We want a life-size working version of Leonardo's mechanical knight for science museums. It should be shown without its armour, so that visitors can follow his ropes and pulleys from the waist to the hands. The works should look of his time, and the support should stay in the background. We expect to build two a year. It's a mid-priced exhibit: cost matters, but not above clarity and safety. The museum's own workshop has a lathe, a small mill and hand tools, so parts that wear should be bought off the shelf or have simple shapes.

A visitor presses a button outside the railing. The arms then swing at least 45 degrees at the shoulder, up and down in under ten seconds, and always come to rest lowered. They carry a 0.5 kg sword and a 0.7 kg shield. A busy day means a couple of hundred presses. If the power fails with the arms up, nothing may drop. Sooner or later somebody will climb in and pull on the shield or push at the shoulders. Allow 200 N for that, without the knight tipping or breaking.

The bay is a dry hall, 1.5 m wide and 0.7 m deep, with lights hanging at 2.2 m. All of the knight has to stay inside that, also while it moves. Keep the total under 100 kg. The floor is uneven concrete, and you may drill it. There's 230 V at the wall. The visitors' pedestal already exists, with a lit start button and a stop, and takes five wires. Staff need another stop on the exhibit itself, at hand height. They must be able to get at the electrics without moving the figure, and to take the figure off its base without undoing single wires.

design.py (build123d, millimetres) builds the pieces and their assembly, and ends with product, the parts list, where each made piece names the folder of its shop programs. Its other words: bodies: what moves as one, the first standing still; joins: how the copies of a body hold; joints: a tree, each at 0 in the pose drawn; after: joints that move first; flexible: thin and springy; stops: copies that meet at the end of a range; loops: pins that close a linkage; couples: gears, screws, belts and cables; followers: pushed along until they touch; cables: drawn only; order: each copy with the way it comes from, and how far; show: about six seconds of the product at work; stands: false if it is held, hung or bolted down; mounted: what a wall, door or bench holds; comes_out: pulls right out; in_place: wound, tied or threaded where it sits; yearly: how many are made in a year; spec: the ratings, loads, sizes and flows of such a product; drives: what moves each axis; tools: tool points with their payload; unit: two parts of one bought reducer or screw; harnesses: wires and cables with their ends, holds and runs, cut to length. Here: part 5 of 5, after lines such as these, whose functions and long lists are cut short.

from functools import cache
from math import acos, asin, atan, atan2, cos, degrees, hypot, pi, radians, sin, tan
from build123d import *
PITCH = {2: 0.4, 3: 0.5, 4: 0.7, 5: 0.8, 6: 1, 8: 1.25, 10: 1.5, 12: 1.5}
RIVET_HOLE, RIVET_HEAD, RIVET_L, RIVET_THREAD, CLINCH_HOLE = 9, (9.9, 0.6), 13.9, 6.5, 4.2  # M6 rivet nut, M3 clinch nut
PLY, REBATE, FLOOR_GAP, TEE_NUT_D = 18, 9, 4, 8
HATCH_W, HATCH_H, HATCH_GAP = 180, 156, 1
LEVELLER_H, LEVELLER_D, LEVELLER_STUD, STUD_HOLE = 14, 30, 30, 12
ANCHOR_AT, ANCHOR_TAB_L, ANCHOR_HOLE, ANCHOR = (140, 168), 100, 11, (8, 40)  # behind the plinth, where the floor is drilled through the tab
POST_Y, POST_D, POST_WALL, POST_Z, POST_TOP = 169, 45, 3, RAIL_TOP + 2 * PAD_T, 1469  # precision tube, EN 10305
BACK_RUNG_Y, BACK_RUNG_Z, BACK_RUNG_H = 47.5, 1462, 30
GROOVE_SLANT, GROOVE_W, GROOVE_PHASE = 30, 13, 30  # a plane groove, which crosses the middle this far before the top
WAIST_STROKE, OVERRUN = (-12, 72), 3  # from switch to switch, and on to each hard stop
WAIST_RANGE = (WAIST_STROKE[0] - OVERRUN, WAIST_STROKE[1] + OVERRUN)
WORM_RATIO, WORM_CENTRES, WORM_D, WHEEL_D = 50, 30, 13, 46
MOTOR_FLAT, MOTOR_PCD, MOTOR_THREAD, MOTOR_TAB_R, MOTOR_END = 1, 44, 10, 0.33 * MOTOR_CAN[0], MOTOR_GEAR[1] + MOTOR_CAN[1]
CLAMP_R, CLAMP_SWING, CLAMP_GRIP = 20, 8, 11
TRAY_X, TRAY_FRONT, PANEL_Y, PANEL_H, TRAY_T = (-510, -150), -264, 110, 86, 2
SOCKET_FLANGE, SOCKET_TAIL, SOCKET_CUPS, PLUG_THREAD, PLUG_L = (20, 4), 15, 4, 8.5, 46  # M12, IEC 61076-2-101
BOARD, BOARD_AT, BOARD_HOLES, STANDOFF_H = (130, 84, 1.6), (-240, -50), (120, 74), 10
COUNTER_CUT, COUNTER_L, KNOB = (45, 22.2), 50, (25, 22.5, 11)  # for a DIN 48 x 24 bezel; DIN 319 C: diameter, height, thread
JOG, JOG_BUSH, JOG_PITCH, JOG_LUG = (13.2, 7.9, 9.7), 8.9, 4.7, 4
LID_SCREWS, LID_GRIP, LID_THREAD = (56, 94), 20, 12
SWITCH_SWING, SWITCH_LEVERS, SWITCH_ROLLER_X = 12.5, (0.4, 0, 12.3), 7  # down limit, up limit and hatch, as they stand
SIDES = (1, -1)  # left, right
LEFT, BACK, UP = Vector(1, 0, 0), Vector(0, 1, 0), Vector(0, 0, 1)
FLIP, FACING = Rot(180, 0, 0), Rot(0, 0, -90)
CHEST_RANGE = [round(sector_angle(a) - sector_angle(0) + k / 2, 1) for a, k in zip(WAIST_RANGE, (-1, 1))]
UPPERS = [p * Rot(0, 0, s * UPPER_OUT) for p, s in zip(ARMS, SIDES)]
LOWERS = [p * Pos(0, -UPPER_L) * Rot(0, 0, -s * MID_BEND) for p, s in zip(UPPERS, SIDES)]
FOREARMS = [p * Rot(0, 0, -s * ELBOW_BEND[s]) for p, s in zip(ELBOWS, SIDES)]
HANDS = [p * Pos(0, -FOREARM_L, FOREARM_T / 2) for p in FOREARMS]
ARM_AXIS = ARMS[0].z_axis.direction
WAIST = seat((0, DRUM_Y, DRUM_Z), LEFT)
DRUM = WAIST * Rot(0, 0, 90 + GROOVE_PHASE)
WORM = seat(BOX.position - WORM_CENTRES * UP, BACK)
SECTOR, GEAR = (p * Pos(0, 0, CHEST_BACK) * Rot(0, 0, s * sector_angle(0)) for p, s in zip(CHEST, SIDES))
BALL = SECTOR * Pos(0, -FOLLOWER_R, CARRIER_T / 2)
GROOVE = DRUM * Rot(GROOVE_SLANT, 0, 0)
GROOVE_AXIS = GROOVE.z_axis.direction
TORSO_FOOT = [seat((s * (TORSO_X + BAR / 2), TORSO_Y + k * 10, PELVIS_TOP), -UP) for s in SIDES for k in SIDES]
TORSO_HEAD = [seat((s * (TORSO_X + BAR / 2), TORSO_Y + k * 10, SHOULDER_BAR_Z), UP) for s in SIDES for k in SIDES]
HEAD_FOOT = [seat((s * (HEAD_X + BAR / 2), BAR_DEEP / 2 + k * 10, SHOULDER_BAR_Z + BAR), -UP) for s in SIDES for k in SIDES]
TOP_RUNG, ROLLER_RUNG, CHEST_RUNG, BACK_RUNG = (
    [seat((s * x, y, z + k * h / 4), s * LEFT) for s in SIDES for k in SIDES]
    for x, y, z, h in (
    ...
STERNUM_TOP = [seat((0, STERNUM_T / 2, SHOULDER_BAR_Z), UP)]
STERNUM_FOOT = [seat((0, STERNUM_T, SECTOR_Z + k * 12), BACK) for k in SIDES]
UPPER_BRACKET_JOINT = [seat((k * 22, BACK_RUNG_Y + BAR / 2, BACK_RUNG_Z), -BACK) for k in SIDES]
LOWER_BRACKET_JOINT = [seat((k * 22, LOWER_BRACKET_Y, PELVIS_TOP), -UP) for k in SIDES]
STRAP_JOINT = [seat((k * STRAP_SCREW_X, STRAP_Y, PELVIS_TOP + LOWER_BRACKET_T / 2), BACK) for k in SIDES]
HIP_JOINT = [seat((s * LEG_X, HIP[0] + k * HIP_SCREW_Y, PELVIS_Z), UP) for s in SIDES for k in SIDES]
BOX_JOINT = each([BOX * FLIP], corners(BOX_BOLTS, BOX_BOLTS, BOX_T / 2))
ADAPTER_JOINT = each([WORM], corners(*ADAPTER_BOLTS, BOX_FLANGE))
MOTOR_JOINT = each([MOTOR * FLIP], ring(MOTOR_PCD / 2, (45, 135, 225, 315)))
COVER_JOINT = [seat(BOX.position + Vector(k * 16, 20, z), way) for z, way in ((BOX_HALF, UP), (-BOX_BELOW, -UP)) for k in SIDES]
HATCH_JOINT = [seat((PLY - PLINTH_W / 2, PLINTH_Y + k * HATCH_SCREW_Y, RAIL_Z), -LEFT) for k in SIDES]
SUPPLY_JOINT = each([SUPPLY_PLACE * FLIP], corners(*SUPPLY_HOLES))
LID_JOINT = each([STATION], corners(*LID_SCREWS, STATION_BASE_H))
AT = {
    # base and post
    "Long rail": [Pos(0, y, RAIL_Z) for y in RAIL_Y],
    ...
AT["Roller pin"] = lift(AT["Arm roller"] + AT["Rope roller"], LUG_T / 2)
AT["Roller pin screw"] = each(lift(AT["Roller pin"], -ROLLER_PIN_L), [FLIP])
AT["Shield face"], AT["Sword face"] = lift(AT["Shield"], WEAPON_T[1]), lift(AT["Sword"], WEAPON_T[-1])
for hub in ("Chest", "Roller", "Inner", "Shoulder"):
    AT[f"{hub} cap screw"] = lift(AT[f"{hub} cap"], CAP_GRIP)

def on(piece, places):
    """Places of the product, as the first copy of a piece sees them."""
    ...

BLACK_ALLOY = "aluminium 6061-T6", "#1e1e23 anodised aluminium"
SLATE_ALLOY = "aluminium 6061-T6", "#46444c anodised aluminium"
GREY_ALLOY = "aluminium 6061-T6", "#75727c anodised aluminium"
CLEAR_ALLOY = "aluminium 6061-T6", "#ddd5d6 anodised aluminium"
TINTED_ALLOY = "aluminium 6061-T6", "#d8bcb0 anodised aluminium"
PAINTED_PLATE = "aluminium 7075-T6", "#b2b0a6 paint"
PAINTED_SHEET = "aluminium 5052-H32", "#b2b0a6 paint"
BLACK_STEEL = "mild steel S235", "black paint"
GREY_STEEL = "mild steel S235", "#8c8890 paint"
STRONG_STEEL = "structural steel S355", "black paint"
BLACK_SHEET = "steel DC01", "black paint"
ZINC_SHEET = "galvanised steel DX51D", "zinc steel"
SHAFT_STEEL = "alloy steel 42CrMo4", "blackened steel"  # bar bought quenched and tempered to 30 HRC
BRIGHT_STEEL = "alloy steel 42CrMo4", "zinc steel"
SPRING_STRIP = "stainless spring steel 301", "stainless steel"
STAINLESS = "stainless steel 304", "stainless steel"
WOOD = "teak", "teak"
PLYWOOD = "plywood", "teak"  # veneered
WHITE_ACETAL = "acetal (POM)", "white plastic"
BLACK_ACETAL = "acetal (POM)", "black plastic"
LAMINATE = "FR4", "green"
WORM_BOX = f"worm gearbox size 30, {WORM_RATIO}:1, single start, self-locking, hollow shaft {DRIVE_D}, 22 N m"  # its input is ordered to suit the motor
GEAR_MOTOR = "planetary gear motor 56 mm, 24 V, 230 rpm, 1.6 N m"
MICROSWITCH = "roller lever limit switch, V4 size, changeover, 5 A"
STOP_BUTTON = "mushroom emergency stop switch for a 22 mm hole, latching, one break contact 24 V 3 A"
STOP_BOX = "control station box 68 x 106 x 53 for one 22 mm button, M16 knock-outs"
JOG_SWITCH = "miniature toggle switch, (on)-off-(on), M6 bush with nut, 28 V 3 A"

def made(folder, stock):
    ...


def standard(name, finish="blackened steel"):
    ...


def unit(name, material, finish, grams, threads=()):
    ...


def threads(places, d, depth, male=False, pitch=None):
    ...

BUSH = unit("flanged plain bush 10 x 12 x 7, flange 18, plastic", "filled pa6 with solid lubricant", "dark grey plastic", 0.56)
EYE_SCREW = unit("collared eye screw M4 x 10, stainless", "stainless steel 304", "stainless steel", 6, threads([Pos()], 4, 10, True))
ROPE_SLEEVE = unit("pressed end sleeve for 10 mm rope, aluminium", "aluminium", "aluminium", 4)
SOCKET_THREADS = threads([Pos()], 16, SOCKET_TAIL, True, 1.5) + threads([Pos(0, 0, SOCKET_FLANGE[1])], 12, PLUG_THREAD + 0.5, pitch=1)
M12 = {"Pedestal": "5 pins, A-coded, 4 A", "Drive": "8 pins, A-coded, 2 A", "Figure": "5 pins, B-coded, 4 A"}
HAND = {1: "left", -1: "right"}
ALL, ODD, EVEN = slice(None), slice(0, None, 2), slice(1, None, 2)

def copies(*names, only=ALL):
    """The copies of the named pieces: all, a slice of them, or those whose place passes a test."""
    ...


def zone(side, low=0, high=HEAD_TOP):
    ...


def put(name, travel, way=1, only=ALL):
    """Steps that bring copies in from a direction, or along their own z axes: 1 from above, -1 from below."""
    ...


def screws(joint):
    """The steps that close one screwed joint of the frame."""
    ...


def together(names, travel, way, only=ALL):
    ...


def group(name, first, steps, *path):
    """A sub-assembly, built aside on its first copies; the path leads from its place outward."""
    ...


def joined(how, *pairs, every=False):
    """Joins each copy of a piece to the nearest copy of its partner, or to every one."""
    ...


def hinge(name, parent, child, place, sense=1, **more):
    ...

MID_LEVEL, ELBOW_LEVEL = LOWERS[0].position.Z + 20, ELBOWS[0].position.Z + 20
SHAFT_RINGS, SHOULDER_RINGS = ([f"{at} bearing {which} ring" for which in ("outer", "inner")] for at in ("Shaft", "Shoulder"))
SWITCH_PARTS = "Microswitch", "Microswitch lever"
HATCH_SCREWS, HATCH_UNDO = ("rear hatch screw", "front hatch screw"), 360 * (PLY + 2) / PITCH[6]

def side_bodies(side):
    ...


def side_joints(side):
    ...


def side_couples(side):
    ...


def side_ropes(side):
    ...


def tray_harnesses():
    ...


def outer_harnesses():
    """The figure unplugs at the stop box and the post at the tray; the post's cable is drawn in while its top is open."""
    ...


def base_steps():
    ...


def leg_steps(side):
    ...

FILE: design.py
def ladder_steps():
    head = [
        *put("Left head upright", 30), *put("Right head upright", 30), *screws(HEAD_FOOT),
        *put("Roller rung", 50, -BACK), *screws(ROLLER_RUNG), *put("Top rung", 50, -BACK), *screws(TOP_RUNG),
    ]
    return [
        *group("figure", ["Pelvis-1"], [
            *put("Lower post bracket", 30), *screws(LOWER_BRACKET_JOINT), *put("Hip lug", 30, -1), *screws(HIP_JOINT),
            *put("Left upright", 30), *put("Right upright", 30), *screws(TORSO_FOOT),
            *put("Skid", 30, BACK), *put("Skid screw", 45), *put("Buffer", 30), *put("Hip eye screw", 20),
            *put("Back rung", 50, BACK), *screws(BACK_RUNG), *put("Upper post bracket", 30, BACK), *screws(UPPER_BRACKET_JOINT),
            *put("Chest rung", 50, -BACK), *screws(CHEST_RUNG),
            *group("head frame", ["Shoulder bar-1"], head, UP * 30), *screws(TORSO_HEAD),
            *leg_steps(1), *leg_steps(-1), *put("Leg round", 30), *put("Round screw", 35), *put("Leg cap", 30),
        ], UP * (POST_TOP - BACK_RUNG_Z + BACK_RUNG_H / 2 + 3), BACK * -200),
        *put("Post strap", 30, BACK), *screws(STRAP_JOINT),
        *put("Foot bolt", 60), *put("Rope socket", 30), *put("Socket bolt", 90), *put("Toe screw", 60),
        *put("Post set screw", 20, only=slice(2, 4)), *put("Post clip", 20), *put("Clip screw", 20, only=EVEN),
    ]


def chest_steps():
    along_groove = Vector(tan(radians(GROOVE_SLANT)) * cos(radians(GROOVE_PHASE)), -1, 0)
    steps = [
        *put("Chest stud", 20),
        *group("sector", ["Sector carrier-1"], [
            *put("Cam follower", 20), *put("Follower slipper", 15, -1),
            *put("Sector", 20), *put("Sector screw", 25), *put("Chest bush", 15, only=slice(2)),
        ], BACK * -40),
        *group("lever", ["Lever gear-1"], [
            *put("Chest bush", 25, only=slice(2, 4)), *put("Horned lever", 20), *put("Lever screw", 25), *put("Horn pin", 20, -1),
        ], BACK * -40),
        *put("Chest cap", 30), *put("Chest cap screw", 70),
    ]
    return [*group("chest", ["Sternum-1"], steps, along_groove * 110), *screws(STERNUM_TOP), *screws(STERNUM_FOOT)]


def waist_steps():
    def drum_half(side):
        i = SIDES.index(side)
        one, three = slice(i, i + 1), slice(3 * i, 3 * i + 3)
        steps = [*put("Cam ring", 20, -1, one), *put("Ring screw", 20, only=three), *put("Waist disc", 50, only=one), *put("Waist disc screw", 40, only=three)]
        return group(f"{HAND[side]} drum half", [f"Drum end-{i + 1}"], steps, LEFT * side * 240)

    return [
        *group("waist", ["Drum shaft-1"], [
            *put("Key", 15), *drum_half(1), *put("Drum core", 250, -1), *drum_half(-1), *put("Barrel rope stud", 50),
            *group("outer disc", ["Disc hub-1"], [*put("Waist disc", 30, only=slice(2, 3)), *put("Waist disc screw", 40, only=slice(6, 9))], LEFT * 90),
            *put("Switch cam", 40), *put("Cam set screw", 20), *put("Shaft spacer", 70), *put("Drive key", 15),
            *group("drive", copies("Worm box", "Worm wheel", "Worm"), [
                *group("motor", copies("Motor gearbox", "Motor", "Motor shaft"), [*put("Motor adapter", 50, -1), *put("Adapter screw", 30, only=slice(4, 8))], BACK * 40),
                *put("Adapter screw", 30, only=slice(4)), *put("Drive cover", 100, -BACK), *put("Cover screw", 20),
            ], LEFT * -90),
            *put("Right waist plate", 40), *put("Worm box screw", 40),
            *group("left waist plate", ["Left waist plate-1"], [
                *together(SHAFT_RINGS, 20, -LEFT), *put("Stop pin", 20), *put("Switch slide", 20, -1), *put("Slide screw", 20),
                *together(SWITCH_PARTS, 20, -LEFT, slice(1)), *together(SWITCH_PARTS, 20, -LEFT, slice(1, 2)),
                *put("Switch screw", 20), *put("Cable clip", 20), *put("Clip screw", 20, only=ODD),
            ], LEFT * 40),
        ], UP * -25, BACK * -260),
        *put("Waist plate screw", 45), *put("Cam hood", 100, -BACK), *put("Hood screw", 40),
    ]


def pulley_steps(side):
    i, here = SIDES.index(side), zone(side)
    return [
        *group(f"{HAND[side]} top fork", [f"Top fork-{i + 1}"], [
            *group(f"{HAND[side]} top pulley", [f"Top pulley-{i + 1}"], put("Top bush", 15, only=here), BACK * -80),
            *put("Top pin", 70, only=here), *put("Top cover", 20, only=here), *put("Top cover screw", 20, only=here),
        ], BACK * -30),
        *put("Fork screw", 45, only=here), *put("Inner stud", 20, only=here), *put("Inner stud screw", 80, only=here),
        *group(f"{HAND[side]} keeper", [f"Keeper post-{i + 1}"], [
            *put("Keeper roller", 25, only=here), *put("Keeper washer", 10, only=here), *put("Keeper screw", 10, only=here),
        ], BACK * -150),
        *put("Keeper post screw", 80, only=here),
        *group(f"{HAND[side]} inner pulley", [f"Inner pulley-{i + 1}"], put("Inner bush", 15, only=here), BACK * -60),
        *group(f"{HAND[side]} wire sheave", [f"Wire sheave-{i + 1}"], put("Sheave bush", 15, only=here), BACK * -60),
        *[step for name in ("Inner cap", "Inner cap screw", "Roller stud", "Head roller", "Roller cap", "Roller cap screw")
          for step in put(name, 70, only=here)],
    ]


def arm_steps(side):
    hand, i, here = HAND[side], SIDES.index(side), zone(side)
    front, rear = slice(2 * i, 2 * i + 1), slice(2 * i + 1, 2 * i + 2)
    mid, elbow = zone(side, ELBOW_LEVEL), zone(side, 0, ELBOW_LEVEL)
    weapon = "Shield" if side > 0 else "Sword"

    def fittings(link, disc, level):
        out = link.x_axis.direction * side
        return [
            *put(disc, 110, ARM_AXIS, level), *put("Arm disc plate", 120, -link.x_axis.direction, level), *put("Arm disc screw", 18, only=level),
            *put("Arm roller", 60, -out, level), *put("Rope roller", 60, out, level), *put("Roller pin", 35, only=level),
            *put("Roller pin screw", 15, only=level), *put("Link screw", 15, only=level),
        ]

    upper = [
        *together(SHOULDER_RINGS, 45, ARM_AXIS, rear), *put("Bearing spacer", 40, only=here), *put("Pin spacer", 40, only=here),
        *together(SHOULDER_RINGS, 20, ARM_AXIS, front),
        *fittings(UPPERS[i], "Upper arm disc", zone(side, MID_LEVEL)), *put("Rope saddle", 20, only=here), *put("Shoulder rope screw", 30, only=here),
        *put("Cheek dowel", 60, only=here), *put("Shoulder cheek", 20, only=here), *put("Shoulder tab", 20, only=here), *put("Tab screw", 25, only=here),
    ]
    lower = [
        *fittings(LOWERS[i], "Lower arm disc", zone(side, 0, MID_LEVEL)),
        *group(f"{hand} forearm", [f"Forearm-{i + 1}"], [
            *put("Elbow bush", 20, only=here), *put("Eye screw", 20, only=here), *put("Grip dowel", 15, only=here),
        ], FOREARMS[i].y_axis.direction * -70),
        *group(f"{hand} stop rod", [f"Elbow pin-{i + 1}"], [
            *put("Stop rod", 20, only=here), *put("Stop rod plug", 20, only=here), *put("Elbow dowel", 60, -1, here), *put("Rear elbow cheek", 80, only=here),
        ], ARM_AXIS * -80),
        *put("Arm cheek", 20, only=elbow), *put("Arm cap", 20, only=elbow), *put("Elbow cap screw", 25, only=here),
    ]
    return [
        *group(f"{hand} outrigger", [f"Shoulder boss-{i + 1}"], [
            *put("Shoulder pin", 30, only=here), *put("Outrigger", 20, BACK, here), *put("Boss screw", 35, only=here),
        ], BACK * -30),
        *put("Outrigger screw", 80, only=here),
        *group(f"{hand} arm", [f"Upper arm link-{i + 1}"], [
            *upper, *group(f"{hand} lower arm", [f"Lower arm link-{i + 1}"], lower, LOWERS[i].y_axis.direction * -80),
            *put("Mid clamp washer", 20, only=here), *put("Mid clamp screw", 40, only=here), *put("Arm pin", 80, -1, here), *put("Rear arm cheek", 20, -1, here),
            *put("Arm cheek", 20, only=mid), *put("Arm cap", 20, only=mid), *put("Arm cap nut", 20, only=here), *put("Arm cap screw", 95, only=here),
        ], ARM_AXIS * 80),
        *put("Shoulder sleeve", 30, only=here), *put("Shoulder cap", 20, only=here), *put("Shoulder cap screw", 25, only=here),
        *group(weapon.lower(), [f"{weapon} grip-1"], [*put(weapon, 20), *put("Weapon screw", 20, only=here), *put(f"{weapon} face", 20)], ARM_AXIS * 20),
        *put("Grip screw", 45, only=here),
    ]


def faced(entry):
    """Turns every point and direction of an entry with the figure."""
    if isinstance(entry, dict):
        return {key: faced(value) for key, value in entry.items()}
    if isinstance(entry, list):
        return [faced(value) for value in entry]
    return (FACING * Pos(entry)).position if isinstance(entry, Vector) else entry


product = {
    "name": "Leonardo's mechanical knight, museum automaton",
    "yearly": 2,
    "pieces": {
        "Long rail": made("long_rail", BLACK_STEEL),
        "End rail": made("end_rail", BLACK_STEEL),
        "Cross rail": made("cross_rail", BLACK_STEEL),
        "Stub rail": made("stub_rail", BLACK_STEEL),
        "Leveller pad": made("leveller_pad", BLACK_STEEL),
        "Anchor tab": made("anchor_tab", BLACK_STEEL),
        "Tray runner": made("tray_runner", BLACK_STEEL),
        "Post pad": made("post_pad", BLACK_STEEL),
        "Post foot": made("post_foot", BLACK_STEEL),
        "Post socket": made("post_socket", BLACK_STEEL),
        "Socket boss": made("socket_boss", BLACK_STEEL),
        "Post": made("post", GREY_STEEL),
        "Deck": made("deck", PLYWOOD),
        "Front wall": made("front_wall", PLYWOOD),
        "Back wall": made("back_wall", PLYWOOD),
        "Left wall": made("left_wall", PLYWOOD),
        "Right wall": made("right_wall", PLYWOOD),
        "Hatch": made("hatch", PLYWOOD),
        "Hatch striker": {**made("hatch_striker", SPRING_STRIP), "flexible": True},
        "Tray": made("tray", ZINC_SHEET),
        "Mains cover": made("mains_cover", ZINC_SHEET),
        "Stop box seat": made("stop_box_seat", BLACK_ALLOY),
        "Drive cover": made("drive_cover", BLACK_SHEET),
        "Controller board": made("controller_board", LAMINATE),
        "Pelvis": made("pelvis", BLACK_ALLOY),
        "Left upright": made("left_upright", BLACK_ALLOY),
        "Right upright": made("right_upright", BLACK_ALLOY),
        "Chest rung": made("chest_rung", BLACK_ALLOY),
        "Back rung": made("back_rung", BLACK_ALLOY),
        "Shoulder bar": made("shoulder_bar", BLACK_ALLOY),
        "Sternum": made("sternum", BLACK_ALLOY),
        "Left head upright": made("left_head_upright", BLACK_ALLOY),
        "Right head upright": made("right_head_upright", BLACK_ALLOY),
        "Roller rung": made("roller_rung", BLACK_ALLOY),
        "Top rung": made("top_rung", BLACK_ALLOY),
        "Upper post bracket": made("upper_post_bracket", BLACK_ALLOY),
        "Lower post bracket": made("lower_post_bracket", BLACK_ALLOY),
        "Post strap": made("post_strap", BLACK_ALLOY),
        "Outrigger": made("outrigger", BLACK_ALLOY),
        "Shoulder boss": made("shoulder_boss", BLACK_ALLOY),
        "Skid": made("skid", BLACK_ALLOY),
        "Left waist plate": made("left_waist_plate", BLACK_ALLOY),
        "Right waist plate": made("right_waist_plate", BLACK_ALLOY),
        "Disc hub": made("disc_hub", BLACK_ALLOY),
        "Motor adapter": made("motor_adapter", BLACK_ALLOY),
        "Switch slide": made("switch_slide", BLACK_ALLOY),
        "Rope saddle": made("rope_saddle", BLACK_ALLOY),
        "Arm disc plate": made("arm_disc_plate", BLACK_ALLOY),
        "Shield grip": made("shield_grip", BLACK_ALLOY),
        "Sword grip": made("sword_grip", BLACK_ALLOY),
        "Hip lug": made("hip_lug", BLACK_ALLOY),
        "Thigh": made("thigh", BLACK_ALLOY),
        "Shin": made("shin", BLACK_ALLOY),
        "Foot": made("foot", BLACK_ALLOY),
        "Leg disc plate": made("leg_disc_plate", BLACK_ALLOY),
        "Rope socket": made("rope_socket", BLACK_ALLOY),
        "Top fork": made("top_fork", SLATE_ALLOY),
        "Upper arm link": made("upper_arm_link", GREY_ALLOY),
        "Lower arm link": made("lower_arm_link", GREY_ALLOY),
        "Forearm": made("forearm", GREY_ALLOY),
        "Drum core": made("drum_core", TINTED_ALLOY),
        "Cam ring": made("cam_ring", TINTED_ALLOY),
        "Drum end": made("drum_end", TINTED_ALLOY),
        "Sector carrier": made("sector_carrier", CLEAR_ALLOY),
        "Sector": made("sector", CLEAR_ALLOY),
        "Lever gear": made("lever_gear", CLEAR_ALLOY),
        "Horned lever": made("horned_lever", CLEAR_ALLOY),
        "Horn pin": made("horn_pin", CLEAR_ALLOY),
        "Top pulley": made("top_pulley", CLEAR_ALLOY),
        "Top cover": made("top_cover", GREY_ALLOY),
        "Chest cap": made("hub_cap", CLEAR_ALLOY),
        "Roller cap": made("hub_cap", CLEAR_ALLOY),
        "Inner cap": made("hub_cap", CLEAR_ALLOY),
        "Shoulder cap": made("hub_cap", CLEAR_ALLOY),
        "Arm cap": made("hub_cap", CLEAR_ALLOY),
        "Arm cap nut": made("arm_cap_nut", CLEAR_ALLOY),
        "Roller pin": made("roller_pin", CLEAR_ALLOY),
        "Leg cap": made("leg_cap", CLEAR_ALLOY),
        "Sword": made("sword", PAINTED_PLATE),
        "Shield": made("shield", PAINTED_PLATE),
        "Sword face": made("sword_face", PAINTED_SHEET),
        "Shield face": made("shield_face", PAINTED_SHEET),
        "Drum shaft": made("drum_shaft", SHAFT_STEEL),
        "Shaft spacer": made("shaft_spacer", STAINLESS),
        "Chest stud": made("chest_stud", SHAFT_STEEL),
        "Cam follower": made("cam_follower", BRIGHT_STEEL),
        "Top pin": made("top_pin", STAINLESS),
        "Roller stud": made("roller_stud", STAINLESS),
        "Inner stud": made("inner_stud", SHAFT_STEEL),
        "Shoulder pin": made("shoulder_pin", SHAFT_STEEL),
        "Shoulder sleeve": made("shoulder_sleeve", STAINLESS),
        "Pin spacer": made("pin_spacer", STAINLESS),
        "Barrel rope stud": made("rope_stud", STAINLESS),
        "Bearing spacer": made("bearing_spacer", STAINLESS),
        "Arm pin": made("arm_pin", SHAFT_STEEL),
        "Elbow pin": made("elbow_pin", STRONG_STEEL),
        "Stop rod": made("stop_rod", STRONG_STEEL),
        "Keeper post": made("keeper_post", SHAFT_STEEL),
        "Waist disc": made("waist_disc", WOOD),
        "Inner pulley": made("inner_pulley", WOOD),
        "Shoulder cheek": made("shoulder_cheek", WOOD),
        "Arm cheek": made("arm_cheek", WOOD),
        "Rear arm cheek": made("rear_arm_cheek", WOOD),
        "Rear elbow cheek": made("rear_elbow_cheek", WOOD),
        "Wire sheave": made("wire_sheave", WOOD),
        "Upper arm disc": made("upper_arm_disc", WOOD),
        "Lower arm disc": made("lower_arm_disc", WOOD),
        "Leg round": made("leg_round", WOOD),
        "Left hip disc": made("left_hip_disc", WOOD),
        "Leg disc": made("leg_disc", WOOD),
        "Ankle disc": made("ankle_disc", WOOD),
        "Head roller": made("head_roller", WHITE_ACETAL),
        "Arm roller": made("arm_roller", WHITE_ACETAL),
        "Rope roller": made("rope_roller", BLACK_ACETAL),
        "Keeper roller": made("keeper_roller", BLACK_ACETAL),
        "Follower slipper": made("follower_slipper", WHITE_ACETAL),
        "Switch cam": made("switch_cam", BLACK_ALLOY),
        "Shoulder tab": made("shoulder_tab", CLEAR_ALLOY),
        "Cam hood": made("cam_hood", BLACK_ALLOY),
        "Post washer": standard("ISO7089 M8", "zinc steel"),
        "Anchor washer": standard("ISO7089 M8", "zinc steel"),
        "Anchor nut": standard("ISO4032 M8", "zinc steel"),
        "Post bolt": standard("ISO4017 M8x20", "zinc steel"),
        "Post set screw": standard("ISO4026 M8x10"),
        "Case screw": standard("ISO10642 M6x35"),
        "Tray screw": standard("ISO7380 M6x8", "zinc steel"),
        "Knob screw": standard("ISO7380 M6x10", "zinc steel"),
        "Mains cover screw": standard("ISO7380 M3x6", "zinc steel"),
        "Seat screw": standard("ISO10642 M4x12"),
        "Stop box screw": standard("ISO7380 M4x10"),
        "Lid screw": standard("ISO4762 M3x30", "zinc steel"),
        "Frame earth screw": standard("ISO7380 M6x16", "zinc steel"),
        "Clinch nut": standard("CLINCH M3", "zinc steel"),
        "Supply screw": standard("ISO7380 M3x4", "zinc steel"),
        "Board screw": standard("ISO7380 M3x6", "zinc steel"),
        "Earth stud": standard("ISO7380 M4x16", "zinc steel"),
        "Earth nut": standard("ISO4032 M4", "zinc steel"),
        "Switch screw": standard("ISO4762 M2x10"),
        "Slide screw": standard("ISO7380 M4x10"),
        "Hatch switch screw": standard("ISO4762 M2x8"),
        "Clip screw": standard("ISO7380 M4x8"),
        "Frame screw": standard("ISO4762 M6x30"),
        "Outrigger screw": standard("ISO4762 M6x60"),
        "Boss screw": standard("ISO4762 M6x25"),
        "Skid screw": standard("ISO4762 M6x30"),
        "Waist plate screw": standard("ISO4762 M8x30"),
        "Ring screw": standard("ISO10642 M5x12"),
        "Waist disc screw": standard("ISO10642 M5x30"),
        "Hood screw": standard("ISO10642 M4x30"),
        "Cam set screw": standard("ISO4026 M5x8"),
        "Stop pin": standard("ISO2338 8x28", "steel"),
        "Keeper post screw": standard("ISO4762 M5x30"),
        "Keeper washer": standard("ISO7089 M3"),
        "Keeper screw": standard("ISO7380 M3x6"),
        "Worm box screw": standard("ISO4762 M6x20"),
        "Adapter screw": standard("ISO4762 M5x12"),
        "Cover screw": standard("ISO7380 M4x8"),
        "Sector screw": standard("ISO10642 M4x16"),
        "Lever screw": standard("ISO10642 M4x16"),
        "Fork screw": standard("ISO4762 M6x30"),
        "Top cover screw": standard("ISO10642 M3x10"),
        "Inner stud screw": standard("ISO4762 M6x30"),
        "Cheek dowel": standard("ISO2338 6x50", "steel"),
        "Tab screw": standard("WOOD 3x16"),
        "Shoulder rope screw": standard("ISO10642 M5x20"),
        "Rope lock screw": standard("ISO10642 M3x20"),
        "Roller pin screw": standard("ISO7380 M4x8"),
        "Link screw": standard("ISO10642 M3x8"),
        "Elbow dowel": standard("ISO2338 4x16", "steel"),
        "Mid clamp washer": standard("ISO7089 M6"),
        "Mid clamp screw": standard("ISO4762 M6x25"),
        "Arm disc screw": standard("TAPPING 3.5x13"),
        "Grip screw": standard("ISO4762 M6x30"),
        "Weapon screw": standard("ISO10642 M4x12"),
        "Grip dowel": standard("ISO2338 4x12", "steel"),
        "Leg pin": standard("ISO2338 12x40", "steel"),
        "Round screw": standard("ISO10642 M3x25"),
        "Leg disc screw": standard("TAPPING 3.5x13"),
        "Striker screw": standard("TAPPING 3.5x13"),
        "Toe screw": standard("WOOD 4x45"),
        "Rope set screw": standard("ISO4026 M5x12"),
        "Socket bolt": standard("ISO4762 M6x55"),
        "Foot bolt": standard("ISO4762 M6x40"),
        "Chest cap screw": standard("ISO4762 M5x45"),
        "Roller cap screw": standard("ISO4762 M5x60"),
        "Inner cap screw": standard("ISO4762 M5x12"),
        "Shoulder cap screw": standard("ISO4762 M5x12"),
        "Arm cap screw": standard("ISO4762 M5x80"),
        "Elbow cap screw": standard("ISO4762 M5x12"),
        "Shaft bearing outer ring": standard("BEARING 6004", "steel"),
        "Shaft bearing inner ring": standard("BEARING 6004", "steel"),
        "Shoulder bearing outer ring": standard("BEARING 6204", "steel"),
        "Shoulder bearing inner ring": standard("BEARING 6204", "steel"),
        "Chest bush": BUSH,
        "Top bush": BUSH,
        "Inner bush": BUSH,
        "Sheave bush": BUSH,
        "Elbow bush": unit("flanged plain bush 18 x 20 x 9, flange 26, plastic", "filled pa6 with solid lubricant", "dark grey plastic", 1.1),
        "Key": unit("parallel key DIN6885 A 6 x 6 x 32, steel C45", "steel C45", "bright steel", 8.68),
        "Drive key": unit("parallel key DIN6885 A 5 x 5 x 50, steel C45", "steel C45", "bright steel", 9.6),
        "Earth washer": unit("toothed lock washer DIN6797 A 4.3, spring steel", "spring steel", "zinc steel", 0.11),
        "Frame earth washer": unit("toothed lock washer DIN6797 A 6.4, spring steel", "spring steel", "zinc steel", 0.25),
        "Rivet nut": unit("blind rivet nut M6, reduced head, sheet 0.5-3, steel", "zinc steel", "zinc steel", 3.36,
                          threads([Pos(0, 0, RIVET_THREAD - RIVET_L)], 6, RIVET_THREAD)),
        "Eye screw": EYE_SCREW,
        "Hip eye screw": EYE_SCREW,
        "Rope tie": unit("cable tie 4.8 x 120, nylon", "pa6", "black plastic", 0.8),
        "Wire clamp": unit("wire rope clamping ring for a 2 mm loop, with its set screw, stainless", "stainless steel 304", "stainless steel", 14),
        "Wire ferrule": unit("pressed ferrule for a loop in 2 mm wire rope, copper", "copper", "nickel", 1.2),
        "Rope end sleeve": ROPE_SLEEVE,
        "Hip rope sleeve": ROPE_SLEEVE,
        "Rope stop": unit("pressed stop sleeve 16 x 25 for 10 mm fibre rope, aluminium, 2 kN", "aluminium", "aluminium", 8),
        "Stop rod plug": unit("tube end plug or cap, plug for tube dia. 25 x 1-2.5", "polyethylene", "black plastic", 2.9),
        "Buffer": unit("conical rubber stop buffer 20 x 15 on an M6 stud", "rubber", "black rubber", 10.7, threads([Pos()], 6, 18, True)),
        "Leveller": unit("levelling foot, fixed base M10 x 30, base 30, 150 kg", "zinc steel", "zinc steel", 26, threads([FLIP], 10, LEVELLER_STUD, True)),
        "Tee nut": unit("tee nut M6 x 9, four prongs, steel", "mild steel", "zinc steel", 3.8, threads([Pos(0, 0, 1.3)], 6, 9)),
        "Worm box": unit(WORM_BOX, "aluminium A380", "black paint", 750, threads(on("Worm box", BOX_JOINT), 6, 11)
                         + threads(on("Worm box", ADAPTER_JOINT), 5, 8) + threads(on("Worm box", COVER_JOINT), 4, 9)),
        "Worm wheel": unit(WORM_BOX, "phosphor bronze", "bronze", 340),
        "Worm": unit(WORM_BOX, "case-hardening steel 16MnCr5", "steel", 115),
        "Motor gearbox": unit(GEAR_MOTOR, "steel and zinc", "steel", 650, threads(on("Motor gearbox", MOTOR_JOINT), 5, MOTOR_THREAD)),
        "Motor": unit(GEAR_MOTOR, "zinc steel", "grey zinc steel", 900),
        "Motor shaft": unit(GEAR_MOTOR, "steel C45", "steel", 35.3),
        "Microswitch": unit(MICROSWITCH, "pbt", "black plastic", 1.6),
        "Microswitch lever": unit(MICROSWITCH, "stainless steel 301", "stainless steel", 0.25),
        "Power supply": unit("enclosed power supply 24 V 150 W, 6.5 A, 159 x 97 x 30", "aluminium", "aluminium", 480, threads(on("Power supply", SUPPLY_JOINT), 3, 3)),
        "Mains inlet": unit("IEC appliance inlet with switch and fuse T2A, bridged, C14, 10 A, snap-in, 2 mm", "pa6", "black plastic", 29),
        "Stop button": unit(STOP_BUTTON, "pa6", "red plastic", 28, threads([Pos()], 22, 13, True, 1.5)),
        "Stop button nut": unit(STOP_BUTTON, "pa6", "grey plastic", 4, threads([Pos(0, 0, -TRAY_T)], 22, 6, pitch=1.5)),
        "Stop button contacts": unit(STOP_BUTTON, "pa6", "grey plastic", 17),
        "Stop box": unit(STOP_BOX, "PC", "black plastic", 48, threads(on("Stop box", LID_JOINT), 3, LID_THREAD)),
        "Stop box lid": unit(STOP_BOX, "PC", "yellow plastic", 52),
        **{f"{name} socket": unit(f"M12 panel socket, {kind}, M16 tail, solder cups", "brass, nickel plated", "nickel", 19, SOCKET_THREADS) for name, kind in M12.items()},
        **{f"{name} plug": unit(f"M12 cable plug, straight, {kind}", "pa6", "black plastic", 23, threads([Pos()], 12, PLUG_THREAD, True, 1)) for name, kind in M12.items()},
        "Socket nut": unit("locknut M16 x 1.5, brass", "brass, nickel plated", "nickel", 2.8, threads([FLIP], 16, 3, pitch=1.5)),
        "Jog switch": unit(JOG_SWITCH, "brass, nickel plated", "nickel", 4.5, threads([Pos(0, 0, JOG_BUSH - TRAY_T)], 6, JOG_BUSH, True, 0.75)),
        "Jog switch nut": unit(JOG_SWITCH, "brass, nickel plated", "nickel", 0.4, threads([FLIP], 6, 2, pitch=0.75)),
        "Tray knob": unit("ball knob DIN319 C 25, M6", "bakelite", "black plastic", 10.8, threads([FLIP], 6, KNOB[2])),
        "Packer": unit("horseshoe packer 28 x 28 x 3, from a set of 1 to 5 mm", "PS", "black plastic", 1.8),
        "Floor anchor": unit("resin-bonded anchor stud M8, grade 8.8", "zinc steel", "zinc steel", 14, threads([FLIP], *ANCHOR, True)),
        "Post gland": unit("domed nylon cable gland M12, for 3.5 to 7 mm", "pa6", "black plastic", 3.9, threads([Pos()], 12, 7, True, 1.5)),
        "Cable bushing": unit("open cable bushing for a 16 mm hole, nylon", "pa6", "black plastic", 0.8),
        "Cable clip": unit("screw-down cable clip for 4 mm cable, nylon", "pa6", "black plastic", 0.6),
        "Post clip": unit("screw-down cable clip for 5 mm cable, nylon", "pa6", "black plastic", 0.6),
        "Tie mount": unit("self-adhesive cable tie mount 19 x 19, nylon", "pa6", "white plastic", 1),
        "Standoff": unit("brass board pillar M3 x 10, tapped through", "brass", "brass", 1.76, threads([FLIP], 3, STANDOFF_H)),
        "Cycle counter": unit("electromechanical impulse counter, 6 digits, 24 V 1.5 W, snap-in 48 x 24, with leads", "ABS", "black plastic", 70),
    },
    # The legs' pins can't turn once pelvis and feet are bolted. Rollers and arm cheeks idle on their pins, and the
    # ties, sleeves, ferrules and wire clamps ride on their ropes; each is listed with what carries it
    "bodies": {
        "frame": ["Long rail-1"],
        "drum": copies("Drum shaft", "Key", "Drive key", "Shaft bearing inner ring", "Shaft spacer", "Drum core", "Cam ring", "Drum end", "Ring screw",
                       "Waist disc", "Waist disc screw", "Barrel rope stud", "Rope stop", "Disc hub", "Switch cam", "Cam set screw", "Worm wheel"),
        "worm": copies("Worm", "Motor shaft"),
        "sector": copies("Sector", "Sector carrier", "Sector screw", "Cam follower") + copies("Chest bush", only=slice(2)),
        "slipper": copies("Follower slipper"),
        "lever": copies("Lever gear", "Horned lever", "Lever screw", "Horn pin", "Wire clamp") + copies("Chest bush", only=slice(2, 4)),
        "down feeler": ["Microswitch lever-1"],
        "up feeler": ["Microswitch lever-2"],
        "hatch feeler": ["Microswitch lever-3"],
        "hatch": copies("Hatch", "Hatch striker", "Striker screw"),
        **{name: [copy] for name, copy in zip(HATCH_SCREWS, copies("Case screw", only=slice(4, 6)))},
        **side_bodies(1),
        **side_bodies(-1),
    },
    # Machine screws on what moves, and in the caps, are set in medium threadlocker.
    "joins": [
        *joined("weld", ("End rail", "Long rail"), ("Cross rail", "Long rail"), ("Tray runner", "Long rail"), ("Post pad", "Stub rail"), every=True),
        *joined("weld", ("Stub rail", "Long rail"), ("Anchor tab", "Stub rail"), ("Post socket", "Post foot"), ("Socket boss", "Post socket"), ("Stop rod", "Elbow pin")),
        *[[pad, rail, "weld"] for pad, rail in zip(copies("Leveller pad"), sorted(2 * copies("Long rail")) + copies("Stub rail"))],
        *joined("glue", *[(f"{side} wall", "Deck") for side in ("Front", "Back", "Left", "Right")],
                *[(f"{end} wall", f"{side} wall") for end in ("Left", "Right") for side in ("Front", "Back")],
                ("Packer", "End rail"), ("Tie mount", "Tray"),
                ("Leg cap", "Leg round"), ("Shield face", "Shield"), ("Sword face", "Sword")),
        *[[nut, rail, "crimp"] for nut, rail in zip(copies("Rivet nut"), 2 * ["End rail-2"] + 4 * ["End rail-1"] + ["Cross rail-2"])],
        *joined("press", ("Tee nut", "Deck"), ("Cable bushing", "Post"), ("Stop rod plug", "Stop rod")),  # held by prongs, barbs and ribs
        *joined("press", ("Shaft bearing inner ring", "Drum shaft")),  # a push fit on the h6 shaft
        *[[cheek, dowel, "press"] for s in SIDES for cheek in copies("Shoulder cheek", only=zone(s)) for dowel in copies("Cheek dowel", only=zone(s))],
        *[[pin, *copies("Lower arm link", only=zone(s)), "press"] for s in SIDES for pin in copies("Arm pin", "Elbow pin", only=zone(s))],
        *joined("press", ("Clinch nut", "Tray"), ("Cam follower", "Sector carrier"), ("Horn pin", "Horned lever"),
                ("Top bush", "Top pulley"), ("Top pin", "Top fork"), ("Inner bush", "Inner pulley"), ("Sheave bush", "Wire sheave"),
                ("Shoulder pin", "Shoulder boss"), ("Shaft bearing outer ring", "Left waist plate"), ("Shoulder bearing outer ring", "Upper arm link"), ("Elbow bush", "Forearm")),
        *joined("press", ("Cheek dowel", "Upper arm link"), ("Grip dowel", "Forearm"), ("Elbow dowel", "Elbow pin"),
                ("Stop pin", "Left waist plate")),  # m6 dowels, driven in
        *[[post, end, "press"] for post, end in zip(copies("Barrel rope stud"), copies("Drum end"))],
        *[[bush, hub, "press"] for bush, hub in zip(copies("Chest bush"), copies("Sector", "Sector carrier", "Lever gear", "Lever gear"))],
        *joined("snap", ("Mains inlet", "Tray"), ("Cycle counter", "Tray")),
    ],

    "joints": faced([
        hinge("waist", "frame", "drum", WAIST, -1, range=WAIST_RANGE),
        hinge("motor", "frame", "worm", WORM),
        hinge("chest gear", "frame", "sector", SECTOR, range=CHEST_RANGE),
        {"name": "groove", "type": "turn-slide", "on": "drum", "moves": "slipper", "at": DRUM.position, "axis": GROOVE.x_axis.direction,
         "about": GROOVE_AXIS, "range": [-5.5, 9.5]},
        hinge("chest lever", "frame", "lever", GEAR, -1, range=CHEST_RANGE),
        *[hinge(f"{end} limit", "frame", f"{end} feeler", place, -1, range=[-a, SWITCH_SWING - a])
          for end, place, a in zip(("down", "up", "hatch"), AT["Microswitch lever"], SWITCH_LEVERS)],
        *[{**hinge(name, "frame", name, place), "type": "screw", "pitch": PITCH[6], "range": [0, HATCH_UNDO], "comes_out": True}
          for name, place in zip(HATCH_SCREWS, HATCH_JOINT)],
        {"name": "hatch", "type": "slide", "on": "frame", "moves": "hatch", "at": AT["Hatch"][0].position + UP * HATCH_H / 2, "axis": -LEFT,
         "range": [0, 2 * PLY], "comes_out": True, "after": dict.fromkeys(HATCH_SCREWS, HATCH_UNDO)},
        *side_joints(1),
        *side_joints(-1),
    ]),
    "stops": [
        *[{"joint": "waist", "at": a, "between": ["Switch cam-1", pin]} for a, pin in zip(WAIST_RANGE, copies("Stop pin"))],
        *[{"joint": f"{HAND[s]} mid-arm", "at": k * CLAMP_SWING, "between": copies("Mid clamp screw", "Upper arm link", only=zone(s))} for s in SIDES for k in SIDES],
    ],
    "loops": faced([{"between": ["slipper", "sector"], "type": "ball", "at": BALL.position, "axis": GROOVE_AXIS}]),
    "couples": [
        {"follows": "motor", "drive": "waist", "ratio": WORM_RATIO, "between": ["Worm-1", "Worm wheel-1"], "unit": True},
        {"follows": "chest lever", "drive": "chest gear", "ratio": 1, "between": ["Lever gear-1", "Sector-1"]},  # 60 N on the teeth, which get a dry PTFE film
        *side_couples(1),
        *side_couples(-1),
    ],
    "followers": [
        {"joint": "down limit", "between": ["Microswitch lever-1", "Switch cam-1"], "toward": -1},
        {"joint": "up limit", "between": ["Microswitch lever-2", "Switch cam-1"], "toward": -1},
        {"joint": "hatch limit", "between": ["Microswitch lever-3", "Hatch striker-1"], "toward": -1},
    ],
    "drives": [{"joint": "waist", "by": copies("Motor gearbox", "Motor shaft"), "rated": 22, "peak": 22, "speed": 23}],  # torque at the current limit, mean speed of a cycle
    "tools": [{"on": f"{weapon} grip-1", "at": faced(place.position), "payload_kg": kg} for weapon, place, kg in zip(("Shield", "Sword"), HANDS, (0.7, 0.5))],
    # Rails: 230 V from the switched inlet (T2A) to the supply, under the mains cover. 24 V, 6.5 A from the supply to J1 (fuse 2 A).
    #   Auxiliary 24 V (0.5 A) for relays, lamp and counter. 5 V, 25 mA from the board's regulator.
    # Motor, 2.2 A: DRV8871 bridge, limited to 1.36 A, the worm box's 22 N m; J2, drive socket, post cable, figure socket.
    #   3.3 ohm in the motor's lead keeps the braking current within the bridge's peak.
    #   The worm holds the pose: no brake, no encoder. The jog switch (J5) backs it out of a jam.
    # Limit switches, normally closed: J3, by the same way. An open one brakes the bridge through gates, whatever the timer does.
    # Stop button on the post (J3), the pedestal's stop (J4) and hatch switch (J7): in series with the coils of two relays.
    #   Their contacts feed the bridge in series, behind 2.4 ohm that holds the inrush to 10 A; the timer tries each for a weld before a run.
    # Earth: from the inlet to the tray and the supply, and from the tray's second stud to the base frame, with slack to draw the tray out.
    # The hall's pedestal, with the visitor's lit button and a stop: J4, pedestal socket and lead. Cycle counter: a transistor output, J6.
    "cables": faced(side_ropes(1) + side_ropes(-1)),
    "harnesses": faced(tray_harnesses() + outer_harnesses()),
    "order": faced([
        *base_steps(), *ladder_steps(), *waist_steps(), *chest_steps(), *pulley_steps(1), *pulley_steps(-1), *arm_steps(1), *arm_steps(-1),
        {"put": copies("Rope tie"), "in_place": "tied"}, {"put": copies("Rope stop", "Rope end sleeve", "Hip rope sleeve", "Wire ferrule", "Wire clamp"), "in_place": "threaded"},
        *put("Rope lock screw", 30), *put("Rope set screw", 15),
        *put("Figure plug", 12), *put("Pedestal plug", 20),
        *group("hatch", ["Hatch-1"], [*put("Hatch striker", 20), *put("Striker screw", 20)], LEFT * -50), *put("Case screw", 40, only=slice(4, 6)),
        *put("Anchor washer", 40, BACK), *put("Anchor nut", 40, BACK, EVEN), *put("Floor anchor", 120), *put("Anchor nut", 30, only=ODD),
    ]),
    "show": [
        {"move": {"waist": a, "left inner idler": a, "right inner idler": a, "left top idler": -1.8 * a, "right top idler": -1.2 * a,
                  "left wire idler": -2.1 * a, "right wire idler": 1.4 * a}, "seconds": seconds}
        for a, seconds in ((WAIST_STROKE[1], 3.2), (WAIST_STROKE[0], 3.7), (0, 0.6))
    ],
    "stands": False,  # bolted to the floor, which also bears the levellers
    "mounted": copies("Floor anchor"),
    "spec": {
        "grams": 80000,
        "volts": 230,
        "watts": 80,
        "work": [{"drive": "waist", "by": "motor", "out": "left shoulder", "travel": 57, "newtons": 10000, "rated": 22000}],
        # A hand's full force; at the shoulders it draws 550 N from each floor anchor
        "loads": [{"on": copy, "newtons": 200, "way": faced(way)} for copy, way in (("Shield grip-1", -BACK), ("Shoulder bar-1", BACK))],
    },
}
